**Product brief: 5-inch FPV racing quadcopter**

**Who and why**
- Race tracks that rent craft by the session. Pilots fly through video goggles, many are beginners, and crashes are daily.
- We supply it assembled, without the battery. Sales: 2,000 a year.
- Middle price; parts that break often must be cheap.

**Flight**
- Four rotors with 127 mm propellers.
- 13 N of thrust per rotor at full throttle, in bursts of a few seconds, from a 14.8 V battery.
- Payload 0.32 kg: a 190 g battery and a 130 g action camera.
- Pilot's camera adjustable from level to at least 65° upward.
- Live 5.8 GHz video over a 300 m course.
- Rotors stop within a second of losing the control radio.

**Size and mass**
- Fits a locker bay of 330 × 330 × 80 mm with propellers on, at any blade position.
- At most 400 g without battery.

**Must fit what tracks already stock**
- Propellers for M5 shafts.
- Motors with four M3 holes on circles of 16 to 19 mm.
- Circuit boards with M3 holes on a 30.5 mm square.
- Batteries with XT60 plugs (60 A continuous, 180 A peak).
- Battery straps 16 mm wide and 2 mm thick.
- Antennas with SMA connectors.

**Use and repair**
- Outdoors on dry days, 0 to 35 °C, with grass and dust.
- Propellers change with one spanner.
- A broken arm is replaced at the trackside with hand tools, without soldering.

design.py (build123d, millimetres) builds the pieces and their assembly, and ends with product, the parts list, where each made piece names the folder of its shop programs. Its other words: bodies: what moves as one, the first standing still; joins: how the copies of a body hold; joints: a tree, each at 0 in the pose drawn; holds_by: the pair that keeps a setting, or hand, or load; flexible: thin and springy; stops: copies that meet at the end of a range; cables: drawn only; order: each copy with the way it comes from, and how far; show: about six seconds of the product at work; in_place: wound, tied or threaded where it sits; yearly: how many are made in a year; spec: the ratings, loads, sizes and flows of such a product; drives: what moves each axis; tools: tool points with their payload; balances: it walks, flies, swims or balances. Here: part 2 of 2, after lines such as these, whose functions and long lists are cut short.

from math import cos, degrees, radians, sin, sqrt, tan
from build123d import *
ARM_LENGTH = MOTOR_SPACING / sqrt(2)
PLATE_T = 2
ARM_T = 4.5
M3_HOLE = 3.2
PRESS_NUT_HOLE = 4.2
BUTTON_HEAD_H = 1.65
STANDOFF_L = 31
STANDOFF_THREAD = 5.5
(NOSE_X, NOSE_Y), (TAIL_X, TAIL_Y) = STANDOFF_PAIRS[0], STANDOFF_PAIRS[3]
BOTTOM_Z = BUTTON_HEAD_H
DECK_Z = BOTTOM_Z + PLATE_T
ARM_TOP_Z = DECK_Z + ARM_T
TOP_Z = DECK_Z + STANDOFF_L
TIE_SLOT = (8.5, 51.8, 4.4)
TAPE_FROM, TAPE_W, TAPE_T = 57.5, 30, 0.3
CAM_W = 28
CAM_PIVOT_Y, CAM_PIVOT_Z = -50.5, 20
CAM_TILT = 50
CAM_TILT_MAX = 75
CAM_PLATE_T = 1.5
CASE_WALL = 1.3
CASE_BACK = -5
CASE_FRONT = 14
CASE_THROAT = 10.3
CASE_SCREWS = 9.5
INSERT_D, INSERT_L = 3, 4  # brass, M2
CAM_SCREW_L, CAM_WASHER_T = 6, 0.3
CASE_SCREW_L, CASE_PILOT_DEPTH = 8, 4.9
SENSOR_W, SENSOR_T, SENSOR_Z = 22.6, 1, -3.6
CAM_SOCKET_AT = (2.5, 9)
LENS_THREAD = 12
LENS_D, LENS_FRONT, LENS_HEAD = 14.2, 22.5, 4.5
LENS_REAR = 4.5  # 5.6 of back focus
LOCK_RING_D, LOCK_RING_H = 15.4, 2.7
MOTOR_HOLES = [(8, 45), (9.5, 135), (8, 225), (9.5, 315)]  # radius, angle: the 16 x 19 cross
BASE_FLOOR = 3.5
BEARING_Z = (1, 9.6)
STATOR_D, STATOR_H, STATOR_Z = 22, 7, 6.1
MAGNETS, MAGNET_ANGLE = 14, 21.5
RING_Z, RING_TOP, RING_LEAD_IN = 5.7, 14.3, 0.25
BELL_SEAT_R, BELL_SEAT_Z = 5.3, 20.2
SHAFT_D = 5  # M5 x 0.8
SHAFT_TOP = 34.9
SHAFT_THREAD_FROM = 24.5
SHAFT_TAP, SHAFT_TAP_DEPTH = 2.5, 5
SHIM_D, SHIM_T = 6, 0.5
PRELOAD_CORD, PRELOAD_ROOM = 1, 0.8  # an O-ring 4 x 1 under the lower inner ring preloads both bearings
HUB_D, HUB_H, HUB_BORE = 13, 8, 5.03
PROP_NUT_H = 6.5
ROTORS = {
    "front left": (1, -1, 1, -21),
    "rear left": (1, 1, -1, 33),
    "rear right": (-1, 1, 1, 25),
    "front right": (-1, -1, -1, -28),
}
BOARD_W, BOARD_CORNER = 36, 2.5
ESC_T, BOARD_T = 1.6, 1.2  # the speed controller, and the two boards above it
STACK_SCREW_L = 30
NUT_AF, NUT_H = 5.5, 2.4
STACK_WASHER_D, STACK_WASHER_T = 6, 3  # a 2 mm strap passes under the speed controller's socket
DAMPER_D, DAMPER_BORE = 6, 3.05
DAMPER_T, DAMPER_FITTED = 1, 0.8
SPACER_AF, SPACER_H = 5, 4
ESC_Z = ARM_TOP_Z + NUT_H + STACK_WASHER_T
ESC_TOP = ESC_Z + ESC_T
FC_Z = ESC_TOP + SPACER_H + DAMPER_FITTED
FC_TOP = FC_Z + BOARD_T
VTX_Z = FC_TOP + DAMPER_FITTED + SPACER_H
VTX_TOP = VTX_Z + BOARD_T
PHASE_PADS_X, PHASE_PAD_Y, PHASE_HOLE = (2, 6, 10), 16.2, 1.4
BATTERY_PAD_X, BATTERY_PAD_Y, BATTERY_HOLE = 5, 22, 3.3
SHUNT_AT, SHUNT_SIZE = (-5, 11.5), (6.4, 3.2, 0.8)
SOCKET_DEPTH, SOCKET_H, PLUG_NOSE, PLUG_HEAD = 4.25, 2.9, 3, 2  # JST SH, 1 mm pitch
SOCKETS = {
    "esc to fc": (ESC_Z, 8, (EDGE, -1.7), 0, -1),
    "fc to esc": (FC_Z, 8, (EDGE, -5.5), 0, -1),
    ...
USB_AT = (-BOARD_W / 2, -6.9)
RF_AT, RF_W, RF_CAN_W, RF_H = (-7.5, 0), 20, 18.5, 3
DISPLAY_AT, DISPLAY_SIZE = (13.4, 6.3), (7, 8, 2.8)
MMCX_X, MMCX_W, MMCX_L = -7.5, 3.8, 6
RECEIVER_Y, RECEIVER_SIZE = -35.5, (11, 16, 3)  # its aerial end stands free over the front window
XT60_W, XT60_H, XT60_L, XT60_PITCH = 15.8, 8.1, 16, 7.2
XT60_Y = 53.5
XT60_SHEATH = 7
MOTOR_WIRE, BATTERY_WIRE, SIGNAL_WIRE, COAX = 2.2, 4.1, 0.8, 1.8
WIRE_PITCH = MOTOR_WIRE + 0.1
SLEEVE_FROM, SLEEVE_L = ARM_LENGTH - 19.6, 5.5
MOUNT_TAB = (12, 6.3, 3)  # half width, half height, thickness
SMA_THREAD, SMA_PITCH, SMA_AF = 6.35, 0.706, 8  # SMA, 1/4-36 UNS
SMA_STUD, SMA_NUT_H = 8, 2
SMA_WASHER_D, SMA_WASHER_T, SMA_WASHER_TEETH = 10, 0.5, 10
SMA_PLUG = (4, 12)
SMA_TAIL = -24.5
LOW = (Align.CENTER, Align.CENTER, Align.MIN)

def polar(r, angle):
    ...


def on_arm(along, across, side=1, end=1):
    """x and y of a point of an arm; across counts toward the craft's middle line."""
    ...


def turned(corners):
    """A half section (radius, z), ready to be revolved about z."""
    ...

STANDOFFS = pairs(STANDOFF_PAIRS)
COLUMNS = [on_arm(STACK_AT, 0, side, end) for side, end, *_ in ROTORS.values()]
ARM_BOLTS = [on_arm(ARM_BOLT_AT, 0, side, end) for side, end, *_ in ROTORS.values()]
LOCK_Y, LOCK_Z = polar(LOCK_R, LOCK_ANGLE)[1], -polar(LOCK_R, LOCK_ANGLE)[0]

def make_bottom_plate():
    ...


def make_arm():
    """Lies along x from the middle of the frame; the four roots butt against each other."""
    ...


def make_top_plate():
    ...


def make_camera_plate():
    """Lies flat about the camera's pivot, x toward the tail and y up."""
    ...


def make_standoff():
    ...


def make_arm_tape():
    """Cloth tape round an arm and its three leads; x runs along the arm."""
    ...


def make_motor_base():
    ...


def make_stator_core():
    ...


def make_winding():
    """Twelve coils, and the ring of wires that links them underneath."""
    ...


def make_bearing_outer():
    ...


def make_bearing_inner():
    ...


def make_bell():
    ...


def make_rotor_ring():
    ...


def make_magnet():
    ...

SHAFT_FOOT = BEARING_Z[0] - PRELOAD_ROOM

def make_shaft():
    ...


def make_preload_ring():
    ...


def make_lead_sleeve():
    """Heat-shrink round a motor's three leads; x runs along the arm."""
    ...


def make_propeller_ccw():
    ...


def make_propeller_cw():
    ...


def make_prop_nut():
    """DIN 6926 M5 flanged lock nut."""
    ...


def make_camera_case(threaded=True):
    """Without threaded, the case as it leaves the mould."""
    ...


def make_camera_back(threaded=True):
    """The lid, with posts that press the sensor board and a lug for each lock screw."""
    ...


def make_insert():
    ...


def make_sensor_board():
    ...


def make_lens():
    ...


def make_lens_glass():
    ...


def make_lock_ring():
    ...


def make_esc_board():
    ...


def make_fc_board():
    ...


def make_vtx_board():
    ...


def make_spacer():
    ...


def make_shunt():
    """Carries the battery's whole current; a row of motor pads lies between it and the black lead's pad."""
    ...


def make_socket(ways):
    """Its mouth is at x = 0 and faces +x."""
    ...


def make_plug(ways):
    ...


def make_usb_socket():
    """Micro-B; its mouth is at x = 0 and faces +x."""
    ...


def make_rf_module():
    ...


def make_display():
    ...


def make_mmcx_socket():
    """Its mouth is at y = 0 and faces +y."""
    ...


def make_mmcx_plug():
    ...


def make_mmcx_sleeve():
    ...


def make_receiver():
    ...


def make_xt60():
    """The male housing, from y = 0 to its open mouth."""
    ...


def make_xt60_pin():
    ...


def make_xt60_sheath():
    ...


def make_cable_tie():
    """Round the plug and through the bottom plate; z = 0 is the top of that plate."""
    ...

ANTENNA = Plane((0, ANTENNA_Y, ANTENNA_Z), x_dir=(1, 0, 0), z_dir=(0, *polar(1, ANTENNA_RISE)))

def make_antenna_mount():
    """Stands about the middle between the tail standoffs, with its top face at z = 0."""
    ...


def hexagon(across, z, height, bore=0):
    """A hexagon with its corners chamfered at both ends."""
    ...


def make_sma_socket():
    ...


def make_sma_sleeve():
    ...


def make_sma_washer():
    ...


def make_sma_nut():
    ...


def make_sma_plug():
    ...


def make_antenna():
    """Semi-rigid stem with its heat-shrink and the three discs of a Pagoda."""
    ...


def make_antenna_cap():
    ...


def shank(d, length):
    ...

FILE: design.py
def make_button_screw(d, length):
    """ISO 7380."""
    head, height, key = {3: (5.7, BUTTON_HEAD_H, 2), 2.5: (4.7, 1.4, 1.5)}[d]
    with BuildPart() as screw:
        with BuildSketch(Plane.XZ):
            with BuildLine():
                Polyline((0.2 * head, height), (0, height), *shank(d, length), (head / 2, 0), (head / 2, 0.15 * height))
                RadiusArc((0.2 * head, height), (head / 2, 0.15 * height), 0.5 * head)
            make_face()
        revolve(axis=Axis.Z)
        with BuildSketch(Plane.XY.offset(height)):
            RegularPolygon(key / 2, 6, major_radius=False)
        extrude(amount=-0.65 * height, mode=Mode.SUBTRACT)
    return screw.part


def make_pan_screw(d, length):
    """Pan head with a cross recess."""
    height = 0.8 * d
    with BuildPart() as screw:
        revolve(turned([*shank(d, length), (d, 0), (d, height, 0.45 * d), (0, height)]), Axis.Z)
        with Locations((0, 0, height)):
            with PolarLocations(0, 2, angular_range=180):
                Box(1.05 * d, 0.25 * d, height, mode=Mode.SUBTRACT)
    return screw.part


def make_washer(bore, outside, thickness):
    with BuildPart() as washer:
        Cylinder(outside / 2, thickness, align=LOW)
        Hole(bore / 2)
    return washer.part


def make_nut():
    return hexagon(NUT_AF, 0, NUT_H, 3)


def make_press_nut():
    with BuildPart() as nut:
        revolve(turned([(1.5, -0.9), (PRESS_NUT_HOLE / 2, -0.9), (PRESS_NUT_HOLE / 2, 0), (3.15, 0), (3.15, 1.5), (1.5, 1.5)]), Axis.Z)
    return nut.part


# ======== Places

FLIP = Rot(180, 0, 0)
ARMS = [Location(Plane((0, 0, 0), x_dir=(side, end, 0), z_dir=(0, 0, 1))) for side, end, *_ in ROTORS.values()]
HOOKS = [side * end for side, end, *_ in ROTORS.values()]  # -1: the arm is turned over, so that its guard points fore or aft
MOTORS = [arm * Pos(ARM_LENGTH, 0, ARM_TOP_Z) for arm in ARMS]
BELLS = [Pos(motor.position) * Rot(0, 0, rotor[3]) for motor, rotor in zip(MOTORS, ROTORS.values())]
CAMERA = Location(Plane((0, CAM_PIVOT_Y, CAM_PIVOT_Z), x_dir=(1, 0, 0), z_dir=(0, *polar(1, 180 - CAM_TILT))))
CAM_SOCKET = CAMERA * Pos(CAM_SOCKET_AT[0], CAM_SOCKET_AT[1] - SOCKET_H / 2, SENSOR_Z - SOCKET_DEPTH) * Location(Plane((0, 0, 0), x_dir=(0, 0, -1), z_dir=(0, 1, 0)))
CAM_PLATES = [Location(Plane((x, CAM_PIVOT_Y, CAM_PIVOT_Z), x_dir=(0, 1, 0), z_dir=(1, 0, 0))) for x in (CAM_W / 2, -CAM_W / 2 - CAM_PLATE_T)]
CAM_SCREWS = [CAMERA * Pos(side * (CAM_W / 2 + CAM_PLATE_T), y, z) * Rot(0, side * 90, 0) for y, z in ((0, 0), (LOCK_Y, LOCK_Z)) for side in (1, -1)]
STEM = Location(ANTENNA)
MMCX = Pos(MMCX_X, BOARD_W / 2, VTX_TOP + MMCX_W / 2 - 0.15) * Rot(-90, 0, 0)
XT60 = Pos(0, XT60_Y, DECK_Z + XT60_H / 2)
PLUGGED = [name for name in SOCKETS if " to " in name]


def socket_place(name):
    z, _, (x, y), facing, face = SOCKETS[name]
    return Pos(x, y, z + BOARD_T) * Rot(0, 0, facing) if face > 0 else Pos(x, y, z) * Rot(0, 0, facing) * FLIP


def sockets_of(ways, names=SOCKETS):
    return [name for name in names if SOCKETS[name][1] == ways]


if __name__ == "__main__":
    arm, standoff, tape, camera_plate = make_arm(), make_standoff(), make_arm_tape(), make_camera_plate()
    base, core, winding, sleeve = make_motor_base(), make_stator_core(), make_winding(), make_lead_sleeve()
    outer, inner, preload, shaft = make_bearing_outer(), make_bearing_inner(), make_preload_ring(), make_shaft()
    bell, ring, magnet, prop_nut = make_bell(), make_rotor_ring(), make_magnet(), make_prop_nut()
    props = {1: make_propeller_ccw(), -1: make_propeller_cw()}
    screw = {length: make_button_screw(3, length) for length in (6, 8, STACK_SCREW_L)}
    shaft_screw, side_screw, case_screw = make_button_screw(SHAFT_TAP, 4), make_pan_screw(2, CAM_SCREW_L), make_pan_screw(1.6, CASE_SCREW_L)
    nut, press_nut, spacer, damper, pin, insert = make_nut(), make_press_nut(), make_spacer(), make_washer(DAMPER_BORE, DAMPER_D, DAMPER_T), make_xt60_pin(), make_insert()
    washer, shim, stack_washer = make_washer(2.2, 5, CAM_WASHER_T), make_washer(2.7, SHIM_D, SHIM_T), make_washer(M3_HOLE, STACK_WASHER_D, STACK_WASHER_T)
    socket = {ways: make_socket(ways) for ways in (3, 4, 6, 8)}
    plug = {ways: make_plug(ways) for ways in (3, 4, 8)}
    hands = [rotor[2] for rotor in ROTORS.values()]
    assembly = Compound(children=[
        Pos(0, 0, BOTTOM_Z) * make_bottom_plate(),  # Bottom plate-1
        *[a * (Pos(0, 0, DECK_Z) if hook > 0 else Pos(0, 0, ARM_TOP_Z) * FLIP) * arm for a, hook in zip(ARMS, HOOKS)],  # Arm
        *[Pos(x, y, ARM_TOP_Z) * press_nut for x, y in ARM_BOLTS],  # Press nut
        *[Pos(x, y, BOTTOM_Z) * FLIP * screw[8] for x, y in ARM_BOLTS],  # Arm screw
        *[Pos(x, y, BOTTOM_Z) * FLIP * screw[STACK_SCREW_L] for x, y in COLUMNS],  # Stack screw
        *[Pos(x, y, ARM_TOP_Z) * nut for x, y in COLUMNS],  # Arm nut
        *[Pos(x, y, DECK_Z) * standoff for x, y in STANDOFFS],  # Standoff
        *[Pos(x, y, BOTTOM_Z) * FLIP * screw[6] for x, y in STANDOFFS],  # Frame screw
        *[Pos(x, y, TOP_Z + PLATE_T) * screw[6] for x, y in STANDOFFS],  # Frame screw
        Pos(0, 0, TOP_Z) * make_top_plate(),  # Top plate-1
        *[place * camera_plate for place in CAM_PLATES],  # Camera plate
        *[a * Pos(TAPE_FROM, 0, DECK_Z) * tape for a in ARMS],  # Arm tape
        *[a * Pos(SLEEVE_FROM, 0, ARM_TOP_Z) * sleeve for a in ARMS],  # Lead sleeve
        *[m * base for m in MOTORS],  # Motor base
        *[m * Pos(*polar(*hole), -ARM_T) * FLIP * screw[8] for m in MOTORS for hole in MOTOR_HOLES],  # Motor screw
        *[m * Pos(0, 0, STATOR_Z) * core for m in MOTORS],  # Stator core
        *[m * Pos(0, 0, STATOR_Z) * winding for m in MOTORS],  # Stator winding
        *[m * Pos(0, 0, z) * outer for m in MOTORS for z in BEARING_Z],  # Bearing outer ring
        *[m * Pos(0, 0, z) * inner for m in MOTORS for z in BEARING_Z],  # Bearing inner ring
        *[b * shaft for b in BELLS],  # Shaft
        *[b * bell for b in BELLS],  # Bell
        *[b * Pos(0, 0, RING_Z) * ring for b in BELLS],  # Rotor ring
        *[b * Pos(0, 0, STATOR_Z) * Rot(0, 0, k * 360 / MAGNETS - MAGNET_ANGLE / 2) * magnet for b in BELLS for k in range(MAGNETS)],  # Magnet
        *[b * Pos(0, 0, SHAFT_FOOT + PRELOAD_ROOM / 2) * preload for b in BELLS],  # Preload ring
        *[b * Pos(0, 0, SHAFT_FOOT - SHIM_T) * shim for b in BELLS],  # Shaft washer
        *[b * Pos(0, 0, SHAFT_FOOT - SHIM_T) * FLIP * shaft_screw for b in BELLS],  # Shaft screw
        *[b * Pos(0, 0, BELL_SEAT_Z) * props[1] for b, hand in zip(BELLS, hands) if hand > 0],  # Propeller CCW
        *[b * Pos(0, 0, BELL_SEAT_Z) * props[-1] for b, hand in zip(BELLS, hands) if hand < 0],  # Propeller CW
        *[b * Pos(0, 0, BELL_SEAT_Z + HUB_H) * prop_nut for b in BELLS],  # Propeller nut
        *[Pos(x, y, ARM_TOP_Z + NUT_H) * stack_washer for x, y in COLUMNS],  # Stack washer
        *[Pos(x, y, z - DAMPER_T / 2) * damper for z in (FC_Z - DAMPER_FITTED / 2, FC_TOP + DAMPER_FITTED / 2) for x, y in COLUMNS],  # Damper
        Pos(0, 0, ESC_Z) * make_esc_board(),  # ESC board-1
        Pos(*SHUNT_AT, ESC_TOP) * make_shunt(),  # Current shunt-1
        Pos(0, 0, FC_Z) * make_fc_board(),  # Flight controller board-1
        Pos(0, 0, VTX_Z) * make_vtx_board(),  # Video transmitter board-1
        *[Pos(x, y, z) * spacer for z in (ESC_TOP, VTX_Z - SPACER_H) for x, y in COLUMNS],  # Spacer
        *[Pos(x, y, VTX_TOP) * Rot(0, 0, 30) * nut for x, y in COLUMNS],  # Stack nut
        *[socket_place(name) * socket[3] for name in sockets_of(3)],  # Socket 3-way
        CAM_SOCKET * socket[3],  # Socket 3-way
        *[socket_place(name) * socket[4] for name in sockets_of(4)],  # Socket 4-way
        *[socket_place(name) * socket[6] for name in sockets_of(6)],  # Socket 6-way
        *[socket_place(name) * socket[8] for name in sockets_of(8)],  # Socket 8-way
        *[socket_place(name) * plug[3] for name in sockets_of(3)],  # Plug 3-way
        CAM_SOCKET * plug[3],  # Plug 3-way
        *[socket_place(name) * plug[4] for name in sockets_of(4)],  # Plug 4-way
        *[socket_place(name) * plug[8] for name in sockets_of(8)],  # Plug 8-way
        Pos(*USB_AT, FC_TOP) * Rot(0, 0, 180) * make_usb_socket(),  # USB socket-1
        Pos(*RF_AT, VTX_TOP) * make_rf_module(),  # RF module-1
        Pos(*DISPLAY_AT, VTX_TOP) * make_display(),  # Display-1
        Pos(MMCX_X, BOARD_W / 2, VTX_TOP) * make_mmcx_socket(),  # MMCX socket-1
        MMCX * make_mmcx_plug(),  # MMCX plug-1
        MMCX * make_mmcx_sleeve(),  # MMCX sleeve-1
        Pos(0, RECEIVER_Y, DECK_Z) * make_receiver(),  # Receiver-1
        XT60 * make_xt60(),  # XT60 housing-1
        *[XT60 * Pos(side * XT60_PITCH / 2, 0, 0) * Rot(-90, 0, 0) * pin for side in (1, -1)],  # XT60 pin
        XT60 * make_xt60_sheath(),  # XT60 sheath-1
        Pos(0, TIE_SLOT[1], DECK_Z) * make_cable_tie(),  # Cable tie-1
        CAMERA * make_camera_case(),  # Camera case-1
        CAMERA * make_camera_back(),  # Camera back-1
        CAMERA * Pos(0, 0, SENSOR_Z) * make_sensor_board(),  # Sensor board-1
        *[CAMERA * Pos(x * CASE_SCREWS, y * CASE_SCREWS, CASE_BACK - CASE_WALL) * FLIP * case_screw for x in (1, -1) for y in (1, -1)],  # Case screw
        CAMERA * make_lens(),  # Lens barrel-1
        CAMERA * make_lens_glass(),  # Lens glass-1
        CAMERA * Pos(0, 0, CASE_FRONT) * make_lock_ring(),  # Lens lock ring-1
        *[place * Pos(0, 0, -CAM_PLATE_T) * insert for place in CAM_SCREWS],  # Camera insert
        *[place * washer for place in CAM_SCREWS],  # Camera washer
        *[place * Pos(0, 0, CAM_WASHER_T) * side_screw for place in CAM_SCREWS],  # Camera screw
        Pos(0, TAIL_Y, TOP_Z) * make_antenna_mount(),  # Antenna mount-1
        STEM * make_sma_socket(),  # SMA socket-1
        STEM * make_sma_sleeve(),  # SMA sleeve-1
        STEM * make_sma_washer(),  # SMA washer-1
        STEM * Pos(0, 0, SMA_WASHER_T) * make_sma_nut(),  # SMA nut-1
        STEM * Rot(0, 0, 30) * make_sma_plug(),  # Antenna plug-1
        STEM * make_antenna(),  # Antenna-1
        STEM * make_antenna_cap(),  # Antenna cap-1
    ])


# ======== Wiring


def cable(d, colour, points, first, last, bodies=None):
    """A cable through points; between its ends it heads from the point before to the one after."""
    p = [Vector(*q) for q in points]
    ways = [Vector(*first), *((c - b).normalized() + (b - a).normalized() for a, b, c in zip(p, p[1:], p[2:])), Vector(*last)]
    tidy = lambda v: [round(c, 2) for c in v]
    return {"d": d, "finish": colour, "through": [[body, tidy(q), tidy(way.normalized())] for body, q, way in zip(bodies or ["frame"] * len(p), p, ways)]}


def motor_lead(side, end, k):
    """From the winding along the arm to its plated hole. The front leads come from above; the rear ones come up from below. All are soldered from above."""
    across, lying = (1 - k) * WIRE_PITCH, ARM_TOP_Z + MOTOR_WIRE / 2
    pad_z = ESC_TOP + MOTOR_WIRE / 2 if end < 0 else ESC_Z - MOTOR_WIRE / 2
    straight = [(ARM_LENGTH - 9.3, lying + 2.4), (SLEEVE_FROM + SLEEVE_L - 0.5, lying + 0.35), (SLEEVE_FROM, lying + 0.35), (TAPE_FROM + TAPE_W + 1, lying + 0.05),
                (TAPE_FROM + TAPE_W - 3, lying + 0.05), (TAPE_FROM + 3, lying + 0.05), (TAPE_FROM - 1, lying + 0.05)]
    points = [(*on_arm(along, across, side, end), z) for along, z in straight]
    bend = [(30 + 0.9 * (k - 1), 29 - 2.2 * (k - 1), 11.6), (20 + 0.6 * (k - 1), 24.9 - 2.3 * (k - 1), 12.9 if end < 0 else 12), (PHASE_PADS_X[k] + 5 - k, 23.4 - 1.7 * k, pad_z - (0.4 if end < 0 else 1))]
    points += [(side * x, end * y, z) for x, y, z in bend] + [(side * PHASE_PADS_X[k], end * PHASE_PAD_Y, pad_z)]
    return cable(MOTOR_WIRE, "black rubber", points, (-side * 0.5, -end * 0.5, -0.45), (-side * 0.25 * (1 + k), -end, 0))


def battery_lead(side, colour):
    """From the plug's cup to its pad on the speed controller's tab, where an iron reaches it with the stack in place."""
    cup, pad = Vector(side * XT60_PITCH / 2, XT60_Y - XT60_SHEATH, DECK_Z + XT60_H / 2), Vector(side * BATTERY_PAD_X, BATTERY_PAD_Y, ESC_TOP + BATTERY_WIRE / 2)
    return cable(BATTERY_WIRE, colour, [(cup.X, XT60_Y - 3.8, cup.Z), tuple(cup), tuple((cup + pad) / 2 + Vector(0, 2, 0.2)), tuple(pad + Vector(0, 4, 0.1)), tuple(pad)], (0, -1, 0), (0, -1, 0))


def way_out(place, ways, k, out=0):
    """Where wire k leaves a plug, or a point further out."""
    return tuple((place * Pos(PLUG_HEAD + out, k - (ways - 1) / 2, SOCKET_H / 2)).position)


def heading(place, sign=1):
    return tuple(Plane(place).x_dir * sign)

def esc_harness(k, colour):
    a, b = socket_place("esc to fc"), socket_place("fc to esc")
    low, high = Vector(way_out(a, 8, k)), Vector(way_out(b, 8, k))
    return cable(SIGNAL_WIRE, colour, [tuple(low), tuple((low + high) / 2 + Vector(5, 0, 0)), tuple(high)], heading(a), heading(b, -1))


def vtx_harness(k, colour):
    a, b = socket_place("fc to vtx"), socket_place("vtx to fc")
    low, high = Vector(way_out(a, 4, k)), Vector(way_out(b, 4, k))
    return cable(SIGNAL_WIRE, colour, [tuple(low), tuple((low + high) / 2 - Vector(0, 5, 0)), tuple(high)], heading(a), heading(b, -1))


def receiver_harness(k, colour):
    a = socket_place("fc to receiver")
    x, y, z = way_out(a, 4, k)
    pads = RECEIVER_Y + RECEIVER_SIZE[1] / 2 - 2
    return cable(SIGNAL_WIRE, colour, [(x, y, z), (x + 2, pads + 2, z - 5), (x + 5, pads, z - 11), (x + 6, pads, DECK_Z + RECEIVER_SIZE[2])], heading(a), (0, 0, -1))


def camera_harness(k, colour):
    """One turn of slack lets the camera tilt."""
    a = socket_place("fc to camera")
    x, y, z = way_out(a, 3, k)
    loop = [(x, y - 6, z + 1), (x - 3, -30.5 - 0.3 * k, z + 4 + 0.9 * k), (x - 7, -26, z + 5 + 0.9 * k), (x - 3, -22, z + 4 + 0.9 * k), (x + 3.5, -24.5, z + 2 + k), (x + 4, -29, z - 4.5)]
    return cable(SIGNAL_WIRE, colour, [(x, y, z), *loop, way_out(CAM_SOCKET, 3, 2 - k)], heading(a), heading(CAM_SOCKET, -1), ["frame"] * 7 + ["camera"])


def coax():
    on_stem = lambda z: tuple(ANTENNA.from_local_coords((0, 0, z)))
    start = lambda z: tuple((MMCX * Pos(0, 0, z)).position)
    loop = [(-7, 42.5, 27), (-4.5, 40.5, 18.5), (-3.5, 25, 21.5), (4.5, 21.5, 24), (10.5, 27, 23), (5.5, 37, 17.5), (0.5, 44.5, 14.5)]
    return cable(COAX, "#c9977a plastic", [start(6), start(11), *loop, on_stem(SMA_TAIL), on_stem(-13)], (0, 1, 0), tuple(ANTENNA.z_dir))


# ======== Product

UP, DOWN = [0, 0, 1], [0, 0, -1]
PROPS = ["Propeller CCW-1", "Propeller CW-1", "Propeller CCW-2", "Propeller CW-2"]
ESC, FC, VTX = "ESC board-1", "Flight controller board-1", "Video transmitter board-1"
BOARD_AT = {ESC_Z: ESC, FC_Z: FC, VTX_Z: VTX}
CAM_AXIS, STEM_AXIS = list(Plane(CAMERA).z_dir), list(ANTENNA.z_dir)
CAM_REAR, STEM_REAR = [-c for c in CAM_AXIS], [-c for c in STEM_AXIS]
CARBON = {"material": "phenolic laminate", "finish": "#2b2b2d plastic"}
RED_ALLOY = {"material": "aluminium 7075-T6", "finish": "#c8363a anodised aluminium"}
PINK = {"material": "PC", "finish": "#e060c0 plastic"}
GOLD = {"material": "brass", "finish": "gold"}
SHRINK = {"material": "rubber", "finish": "black rubber"}
WHITE = {"material": "PA6", "finish": "white plastic"}
STATOR = "wound motor stator 2207, 12 slots, 2300 rpm/V, 35 A"
BATTERY_PLUG = "XT60 male battery plug, 60 A, 180 A peak"
PAGODA = "Pagoda antenna 5.8 GHz with SMA plug"
LENS = "M12 lens 2.1 mm"


def copies(name, first, last):
    return [f"{name}-{k}" for k in range(first, last + 1)]


def of_motor(name, n, each):
    return copies(name, each * (n - 1) + 1, each * n)


def thread(male, d, pitch, start, end, at=(0, 0)):
    return {"male": male, "d": d, "pitch": pitch, "from": [*at, start], "to": [*at, end]}


def put(names, way, travel):
    return {"put": [names] if isinstance(names, str) else names, "from": way, "travel": travel}


def socket_copy(name, kind="Socket"):
    ways = SOCKETS[name][1]
    return f"{kind} {ways}-way-{sockets_of(ways).index(name) + 1}"


def rotor_copies(n):
    single = [f"{name}-{n}" for name in ("Shaft", "Bell", "Rotor ring", "Preload ring", "Shaft washer", "Shaft screw", "Propeller nut")]
    return single + [PROPS[n - 1]] + of_motor("Magnet", n, MAGNETS) + of_motor("Bearing inner ring", n, 2)


def motor_joins(n):
    return [
        [f"Stator core-{n}", f"Motor base-{n}", "glue"], [f"Shaft-{n}", f"Bell-{n}", "press"],
        [f"Bell-{n}", f"Rotor ring-{n}", "press"], [f"Bell-{n}", f"Rotor ring-{n}", "glue"],
        *([magnet, f"Rotor ring-{n}", "glue"] for magnet in of_motor("Magnet", n, MAGNETS)),
        *([ring, f"Motor base-{n}", "press"] for ring in of_motor("Bearing outer ring", n, 2)),
        [f"Press nut-{n}", f"Arm-{n}", "press"], [f"Arm tape-{n}", f"Arm-{n}", "glue"],
        # Thread locker
        [f"Shaft screw-{n}", f"Shaft-{n}", "glue"], *([screw, f"Motor base-{n}", "glue"] for screw in of_motor("Motor screw", n, 4)),
    ]


def motor_steps(n):
    lower, upper = zip(of_motor("Bearing outer ring", n, 2), of_motor("Bearing inner ring", n, 2))
    magnets = of_motor("Magnet", n, MAGNETS)
    return [
        # North poles go into every other pocket, then south poles; the cured rotor is balanced to G6.3 with putty under the bell
        {"group": f"rotor {n}", "steps": [
            {"put": [f"Bell-{n}"]}, put(f"Shaft-{n}", DOWN, 25), put(f"Rotor ring-{n}", DOWN, 20), put(magnets[::2], DOWN, 20), put(magnets[1::2], DOWN, 20)]},
        {"group": f"motor {n}", "steps": [
            {"put": [f"Motor base-{n}"]}, put(list(lower), DOWN, 10), put(list(upper), UP, 10), put([f"Stator core-{n}", f"Stator winding-{n}"], UP, 15),
            put(f"@rotor {n}", UP, 20), put(f"Preload ring-{n}", DOWN, 5), put(f"Shaft washer-{n}", DOWN, 5), put(f"Shaft screw-{n}", DOWN, 10)]},
        {"group": f"arm {n}", "steps": [
            {"put": [f"Arm-{n}"]}, put(f"Press nut-{n}", UP, 5), put(f"@motor {n}", UP, 10), put(of_motor("Motor screw", n, 4), DOWN, 12),
            put(f"Lead sleeve-{n}", UP, 10)]},  # it comes with the motor, shrunk on its leads
        put(f"@arm {n}", UP, 20),
    ]


def board_steps(z, parts=()):
    """A board gets its sockets and modules, and goes down over the columns."""
    own = [name for name in SOCKETS if SOCKETS[name][0] == z]
    steps = [{"put": [BOARD_AT[z]]}, *(put(socket_copy(name), [0, 0, SOCKETS[name][4]], 6) for name in own), *(put(part, UP, 6) for part in parts)]
    return [{"group": BOARD_AT[z][:-2], "steps": steps}, put("@" + BOARD_AT[z][:-2], UP, 25)]


def plug_steps(*names):
    """Harnesses are plugged in from outside, once the boards are screwed down."""
    return [put(socket_copy(name, "Plug"), list(heading(socket_place(name))), PLUG_NOSE + 1) for name in names]


NUMBERS = range(1, len(ROTORS) + 1)
CAMERA_COPIES = ["Camera case-1", "Camera back-1", "Sensor board-1", "Socket 3-way-2", "Plug 3-way-2", "Lens barrel-1", "Lens glass-1", "Lens lock ring-1",
                 *copies("Case screw", 1, 4), *copies("Camera insert", 1, 4), *copies("Camera washer", 1, 4), *copies("Camera screw", 1, 4)]
spin = lambda turns: {f"rotor {name}": 360 * turns for name in ROTORS}

product = {
    "name": "5-inch FPV racing quadcopter",
    "yearly": 2000,
    "pieces": {
        "Bottom plate": {"folder": "bottom_plate", **CARBON},
        "Arm": {"folder": "arm", **CARBON},
        "Top plate": {"folder": "top_plate", **CARBON},
        "Camera plate": {"folder": "camera_plate", **CARBON},
        "Standoff": {"folder": "standoff", "material": "aluminium 6061-T6", "finish": "#1c1c1e anodised aluminium",
                     "threads": [thread(False, 3, 0.5, 0, STANDOFF_THREAD), thread(False, 3, 0.5, STANDOFF_L, STANDOFF_L - STANDOFF_THREAD)]},
        "Motor base": {"folder": "motor_base", **RED_ALLOY, "threads": [thread(False, 3, 0.5, 0, BASE_FLOOR, polar(*hole)) for hole in MOTOR_HOLES]},
        "Bell": {"folder": "bell", **RED_ALLOY},
        "Rotor ring": {"folder": "rotor_ring", "material": "mild steel S235", "finish": "blackened steel"},
        "Shaft": {"folder": "shaft", "material": "stainless steel 420", "finish": "stainless steel",
                  "threads": [thread(True, SHAFT_D, 0.8, SHAFT_TOP, SHAFT_THREAD_FROM), thread(False, SHAFT_TAP, 0.45, SHAFT_FOOT, SHAFT_FOOT + SHAFT_TAP_DEPTH)]},
        "Propeller CCW": {"folder": "propeller_ccw", **PINK},
        "Propeller CW": {"folder": "propeller_cw", **PINK},
        "ESC board": {"folder": "esc_board", "material": "FR4", "finish": "black plastic"},
        "Flight controller board": {"folder": "fc_board", "material": "FR4", "finish": "#24508c plastic"},
        "Video transmitter board": {"folder": "vtx_board", "material": "FR4", "finish": "black plastic"},
        "Camera case": {"folder": "camera_case", "material": "ABS", "finish": "black plastic", "threads": [thread(False, LENS_THREAD, 0.5, CASE_FRONT, CASE_THROAT)]},
        "Camera back": {"folder": "camera_back", "material": "ABS", "finish": "black plastic"},
        "Antenna mount": {"folder": "antenna_mount", "material": "PA12", "finish": "#d8303c plastic"},
        "Antenna cap": {"folder": "antenna_cap", "material": "silicone", "finish": "#e8545a plastic"},
        "Press nut": {"bought": "CLINCH M3", "finish": "blackened steel"},
        "Arm screw": {"bought": "ISO7380 M3x8"},
        "Motor screw": {"bought": "ISO7380 M3x8"},
        "Stack screw": {"bought": f"ISO7380 M3x{STACK_SCREW_L}"},
        "Frame screw": {"bought": "ISO7380 M3x6", "finish": "nickel"},
        "Shaft screw": {"bought": "ISO7380 M2.5x4"},
        "Camera screw": {"bought": "ISO7045 M2x6", "finish": "blackened steel"},
        "Camera washer": {"bought": "ISO7089 M2", "finish": "blackened steel"},
        "Camera insert": {"bought": f"INSERT M2x{INSERT_L}", "finish": "brass"},
        "Case screw": {"bought": "pan head thread-forming screw 1.6 x 8", "material": "steel", "finish": "blackened steel", "threads": [thread(True, 1.6, -0.64, 0, -CASE_SCREW_L)]},
        "Arm nut": {"bought": "ISO4032 M3", "finish": "blackened steel"},
        "Stack nut": {"bought": "nylon nut M3", "material": "PA6", "finish": "black plastic", "threads": [thread(False, 3, 0.5, 0, NUT_H)]},
        "Spacer": {"bought": "nylon hexagon spacer M3 x 4, tapped through", "material": "PA6", "finish": "black plastic", "threads": [thread(False, 3, 0.5, 0, SPACER_H)]},
        "Stack washer": {"bought": "nylon spacing washer 3.2 x 6 x 3", "material": "PA6", "finish": "black plastic"},
        "Damper": {"bought": "flat silicone washer 3 x 6 x 1", "material": "silicone", "finish": "black rubber"},
        "Propeller nut": {"bought": "flanged nylon-insert lock nut DIN 6926 M5", "material": "steel", "finish": "zinc steel", "threads": [thread(False, SHAFT_D, 0.8, 0, PROP_NUT_H - 0.4)]},
        "Shaft washer": {"bought": "brass washer 2.7 x 6 x 0.5", "material": "brass", "finish": "brass"},
        "Preload ring": {"bought": "ORING 4x1"},
        "Bearing outer ring": {"bought": "BEARING 684"},
        "Bearing inner ring": {"bought": "BEARING 684"},
        "Stator core": {"bought": STATOR, "material": "steel", "finish": "#6f7a5e paint", "grams": 8.3},
        "Stator winding": {"bought": STATOR, "material": "copper", "finish": "copper", "grams": 5},
        "Magnet": {"bought": "arc magnet N52SH 7 x 4.4 x 1.3", "material": "steel", "finish": "nickel", "grams": 0.3},
        "Lead sleeve": {"bought": "heat-shrink sleeve 5 mm", **SHRINK},
        "Arm tape": {"bought": "cloth tape 30 mm", "material": "fabric", "finish": "#1e1e20 rubber"},
        **{f"Socket {ways}-way": {"bought": f"JST SH socket, {ways} ways", **WHITE} for ways in (3, 4, 6, 8)},
        **{f"Plug {ways}-way": {"bought": f"JST SH plug, {ways} ways", **WHITE} for ways in (3, 4, 8)},
        "Current shunt": {"bought": "current shunt 0.2 milliohm, 5 W, 6.4 x 3.2 mm", "material": "copper", "finish": "nickel"},
        "USB socket": {"bought": "micro USB socket", "material": "steel", "finish": "nickel", "grams": 0.3},
        "RF module": {"bought": "shielded 5.8 GHz video transmitter module, 5 V, 200 mW", "material": "steel", "finish": "nickel", "grams": 2.5},
        "Display": {"bought": "one-digit LED display 0.2 inch", **WHITE},
        "MMCX socket": {"bought": "MMCX board socket", **GOLD},
        "MMCX plug": {"bought": "MMCX plug for RG178", **GOLD},
        "MMCX sleeve": {"bought": "heat-shrink sleeve 3 mm", **SHRINK},
        "SMA socket": {"bought": "SMA bulkhead socket for RG178", **GOLD, "grams": 2.8, "threads": [thread(True, SMA_THREAD, SMA_PITCH, SMA_STUD, -MOUNT_TAB[2])]},
        "SMA sleeve": {"bought": "heat-shrink sleeve 4 mm", **SHRINK},
        "SMA washer": {"bought": "toothed washer for an SMA bulkhead", **GOLD},
        "SMA nut": {"bought": "SMA panel nut 1/4-36", **GOLD, "threads": [thread(False, SMA_THREAD, SMA_PITCH, 0, SMA_NUT_H)]},
        "Antenna plug": {"bought": PAGODA, **GOLD, "grams": 2, "threads": [thread(False, SMA_THREAD, SMA_PITCH, SMA_PLUG[0], SMA_STUD)]},
        "Antenna": {"bought": PAGODA, "material": "FR4", "finish": "black plastic", "grams": 4},
        "Receiver": {"bought": "2.4 GHz radio receiver with chip aerial, 5 V, in heat-shrink", "material": "FR4", "finish": "black plastic", "grams": 1.5},
        "XT60 housing": {"bought": BATTERY_PLUG, "material": "PA6", "finish": "#f0b020 plastic"},
        "XT60 pin": {"bought": BATTERY_PLUG, **GOLD},
        "XT60 sheath": {"bought": BATTERY_PLUG, "material": "PA6", "finish": "black plastic"},
        "Cable tie": {"bought": "cable tie 2.5 mm", "material": "PA6", "finish": "black plastic", "flexible": True},
        "Sensor board": {"bought": "FPV camera board with 1/3 inch sensor, 5 V 0.6 W", "material": "FR4", "finish": "green plastic", "grams": 2.5},
        "Lens barrel": {"bought": LENS, "material": "aluminium", "finish": "black plastic", "grams": 2.5, "threads": [thread(True, LENS_THREAD, 0.5, LENS_REAR, LENS_FRONT - LENS_HEAD)]},
        "Lens glass": {"bought": LENS, "material": "glass", "finish": "#6a5c94 plastic", "grams": 1.3},
        "Lens lock ring": {"bought": "M12 x 0.5 lens lock ring", "material": "ABS", "finish": "black plastic", "threads": [thread(False, LENS_THREAD, 0.5, 0, LOCK_RING_H)]},
    },
    "bodies": {"frame": ["Bottom plate-1"], **{f"rotor {name}": rotor_copies(n) for n, name in zip(NUMBERS, ROTORS)}, "camera": CAMERA_COPIES},
    "joins": [
        *(join for n in NUMBERS for join in motor_joins(n)),
        *([socket_copy(name), BOARD_AT[SOCKETS[name][0]], "solder"] for name in SOCKETS),
        *([socket_copy(name, "Plug"), socket_copy(name), "press"] for name in PLUGGED),
        ["Socket 3-way-2", "Sensor board-1", "solder"], ["Plug 3-way-2", "Socket 3-way-2", "press"],
        ["Current shunt-1", ESC, "solder"], ["USB socket-1", FC, "solder"], ["RF module-1", VTX, "solder"], ["Display-1", VTX, "solder"], ["MMCX socket-1", VTX, "solder"],
        ["MMCX plug-1", "MMCX socket-1", "press"],  # it clicks in behind a spring ring
        ["MMCX sleeve-1", "MMCX plug-1", "crimp"], ["SMA sleeve-1", "SMA socket-1", "crimp"],  # shrunk on with heat
        *([f"Camera insert-{k}", host, "press"] for k, host in enumerate(["Camera case-1"] * 2 + ["Camera back-1"] * 2, 1)),  # knurled, and set with heat
        ["Receiver-1", "Bottom plate-1", "glue"],  # double-sided tape
        ["Cable tie-1", "XT60 sheath-1", "tie"], ["Cable tie-1", "Bottom plate-1", "tie"],
        ["Antenna mount-1", "Standoff-7", "press"], ["Antenna mount-1", "Standoff-8", "press"],
        ["Antenna cap-1", "Antenna-1", "snap"],  # stretched over the discs
        ["Lens glass-1", "Lens barrel-1", "glue"],
    ],
    "joints": [
        *({"name": f"rotor {name}", "type": "hinge", "on": "frame", "moves": f"rotor {name}", "at": list(motor.position), "axis": [0, 0, rotor[2]]}
          for motor, (name, rotor) in zip(MOTORS, ROTORS.items())),
        {"name": "camera tilt", "type": "hinge", "on": "frame", "moves": "camera", "at": [0, CAM_PIVOT_Y, CAM_PIVOT_Z], "axis": [-1, 0, 0],
         "range": [-CAM_TILT, CAM_TILT_MAX - CAM_TILT], "holds_by": ["Camera case-1", "Camera plate-1"]},  # set with the four screws slack, then clamped
    ],
    "stops": [{"joint": "camera tilt", "at": at, "between": ["Camera screw-3", "Camera plate-1"]} for at in (-CAM_TILT, CAM_TILT_MAX - CAM_TILT)],
    # 4.15 mN m/A at 20 A running and 35 A peak; 26,000 rpm with the propeller on
    "drives": [{"joint": f"rotor {name}", "by": [f"Stator core-{n}", f"Rotor ring-{n}"], "rated": 0.083, "peak": 0.145, "speed": 156000, "brake": False}
               for n, name in zip(NUMBERS, ROTORS)],
    "tools": [{"on": "Top plate-1", "at": [0, 0, TOP_Z + PLATE_T], "payload_kg": 0.32}],  # battery and action camera
    "balances": True,
    # Rails
    #   VBAT 14.8 V (16.8 full), 140 A for some seconds: four-cell pack -> XT60 -> red and black 12 AWG leads -> ESC; 1 A of it by the 8-way harness to the flight controller
    #     500 uF of polymer capacitors and a 17 V suppressor on the ESC take the surge of a throttle chop
    #   10 V, 15 mA: linear regulator on the ESC -> the four gate drivers
    #   5 V, 1 A: step-down converter on the flight controller -> camera and receiver; diodes keep USB and VBAT apart
    #   5 V, 1 A: step-down converter on the video transmitter, fed with VBAT by the 4-way harness -> RF module
    # 3.3 V, 0.1 to 0.3 A: a step-down converter on the ESC, a linear regulator on the other two boards -> processors
    # Loads and inputs
    #   each motor, 35 A peak: its own bridge of six 1.6 milliohm MOSFETs on the ESC -> three 18 AWG leads; back-EMF dividers stand in for an encoder, the bridge for a brake
    #   gyro and accelerometer: on the flight controller, by SPI; battery voltage: divider on the flight controller
    #   battery current: shunt and amplifier on the ESC -> 8-way harness -> flight controller, which throttles back to 60 A after 3 s above it
    #   camera: 3-way harness (5 V, ground, video) -> flight controller -> 4-way harness -> video transmitter -> coax -> antenna
    #   stop: receiver -> 4-way harness (5 V, ground, serial in and out) -> flight controller, which cuts all four throttles when disarmed or out of range
    "cables": [
        *(motor_lead(side, end, k) for side, end, *_ in ROTORS.values() for k in range(3)),
        battery_lead(1, "#d02828 plastic"), battery_lead(-1, "black rubber"),
        *(esc_harness(k, f"{colour} plastic") for k, colour in enumerate(("red", "black", "yellow", "green", "#38b0d8", "blue", "white", "black"))),
        *(vtx_harness(k, f"{colour} plastic") for k, colour in enumerate(("red", "black", "yellow", "orange"))),
        *(receiver_harness(k, f"{colour} plastic") for k, colour in enumerate(("red", "black", "white", "blue"))),
        *(camera_harness(k, f"{colour} plastic") for k, colour in enumerate(("red", "black", "yellow"))),
        coax(),
    ],
    "order": [
        {"put": ["Bottom plate-1"]},
        *(step for n in NUMBERS for step in motor_steps(n)),
        put(copies("Arm screw", 1, 4), DOWN, 12), put(copies("Stack screw", 1, 4), DOWN, 35), put(copies("Arm nut", 1, 4), UP, 25),
        put(copies("Stack washer", 1, 4), UP, 25), put("Receiver-1", UP, 10),
        *board_steps(ESC_Z, ["Current shunt-1"]), put(copies("Spacer", 1, 4), UP, 20),  # the motor leads are soldered now, and the battery leads after the tie
        {"put": copies("Arm tape", 1, 4), "in_place": "wound"},
        put(["XT60 housing-1", "XT60 pin-1", "XT60 pin-2", "XT60 sheath-1"], UP, 15), {"put": ["Cable tie-1"], "in_place": "tied"},
        put(copies("Damper", 1, 4), UP, 15), *board_steps(FC_Z, ["USB socket-1"]), put(copies("Damper", 5, 8), UP, 12), put(copies("Spacer", 5, 8), UP, 12),
        *board_steps(VTX_Z, ["RF module-1", "Display-1", "MMCX socket-1"]), put(copies("Stack nut", 1, 4), UP, 8),
        *plug_steps("esc to fc", "fc to esc", "fc to vtx", "vtx to fc", "fc to receiver"),
        {"group": "coax plug", "steps": [{"put": ["MMCX plug-1"]}, put("MMCX sleeve-1", [0, 1, 0], 8)]}, put("@coax plug", [0, 1, 0], 8),
        {"group": "sensor", "steps": [{"put": ["Sensor board-1"]}, put("Socket 3-way-2", CAM_REAR, 6)]},
        {"group": "lid", "steps": [{"put": ["Camera back-1"]}, put("Camera insert-3", [1, 0, 0], 6), put("Camera insert-4", [-1, 0, 0], 6)]},
        {"group": "lens", "steps": [{"put": ["Lens barrel-1", "Lens glass-1"]}, put("Lens lock ring-1", CAM_REAR, 14)]},
        {"group": "camera", "steps": [
            {"put": ["Camera case-1"]}, put("Camera insert-1", [1, 0, 0], 6), put("Camera insert-2", [-1, 0, 0], 6),
            put("@sensor", CAM_REAR, 10), put("@lid", CAM_REAR, 10), put(copies("Case screw", 1, 4), CAM_REAR, 10),
            put("@lens", CAM_AXIS, 14), put("Plug 3-way-2", CAM_REAR, 8),
            put("Camera plate-1", [1, 0, 0], 10), put(["Camera washer-1", "Camera washer-3"], [1, 0, 0], 4), put(["Camera screw-1", "Camera screw-3"], [1, 0, 0], 8),
            put("Camera plate-2", [-1, 0, 0], 10), put(["Camera washer-2", "Camera washer-4"], [-1, 0, 0], 4), put(["Camera screw-2", "Camera screw-4"], [-1, 0, 0], 8)]},
        put("@camera", UP, 40), *plug_steps("fc to camera"),
        put(copies("Standoff", 1, 8), UP, 35), put(copies("Frame screw", 1, 8), DOWN, 10),
        {"group": "coax socket", "steps": [{"put": ["SMA socket-1"]}, put("SMA sleeve-1", STEM_REAR, 10)]},
        {"group": "mount", "steps": [{"put": ["Antenna mount-1"]}, put("@coax socket", STEM_REAR, 20), put("SMA washer-1", STEM_AXIS, 10), put("SMA nut-1", STEM_AXIS, 10)]},
        put("@mount", UP, 25),
        put("Top plate-1", UP, 15), put(copies("Frame screw", 9, 16), UP, 10),
        {"group": "antenna", "steps": [{"put": ["Antenna-1", "Antenna plug-1"]}, put("Antenna cap-1", STEM_REAR, 55)]},
        put("@antenna", STEM_AXIS, 10),
        put(PROPS, UP, 20), put(copies("Propeller nut", 1, 4), UP, 10),
    ],
    "show": [
        {"move": {"camera tilt": -CAM_TILT + 5}, "seconds": 1},
        {"move": {"camera tilt": -15}, "seconds": 0.8},
        {"move": spin(1), "seconds": 1.2},
        {"move": spin(9), "seconds": 3, "steady": True},
    ],
    "spec": {
        "grams": 347,
        "volts": 14.8,
        "loads": [{"on": "Shaft-1", "newtons": 13, "way": UP}],  # one rotor's full thrust; the arms are alike
        "mates": [["Bottom plate-1", "holes 30.5"], ["Shaft-1", "M5"]],
    },
}
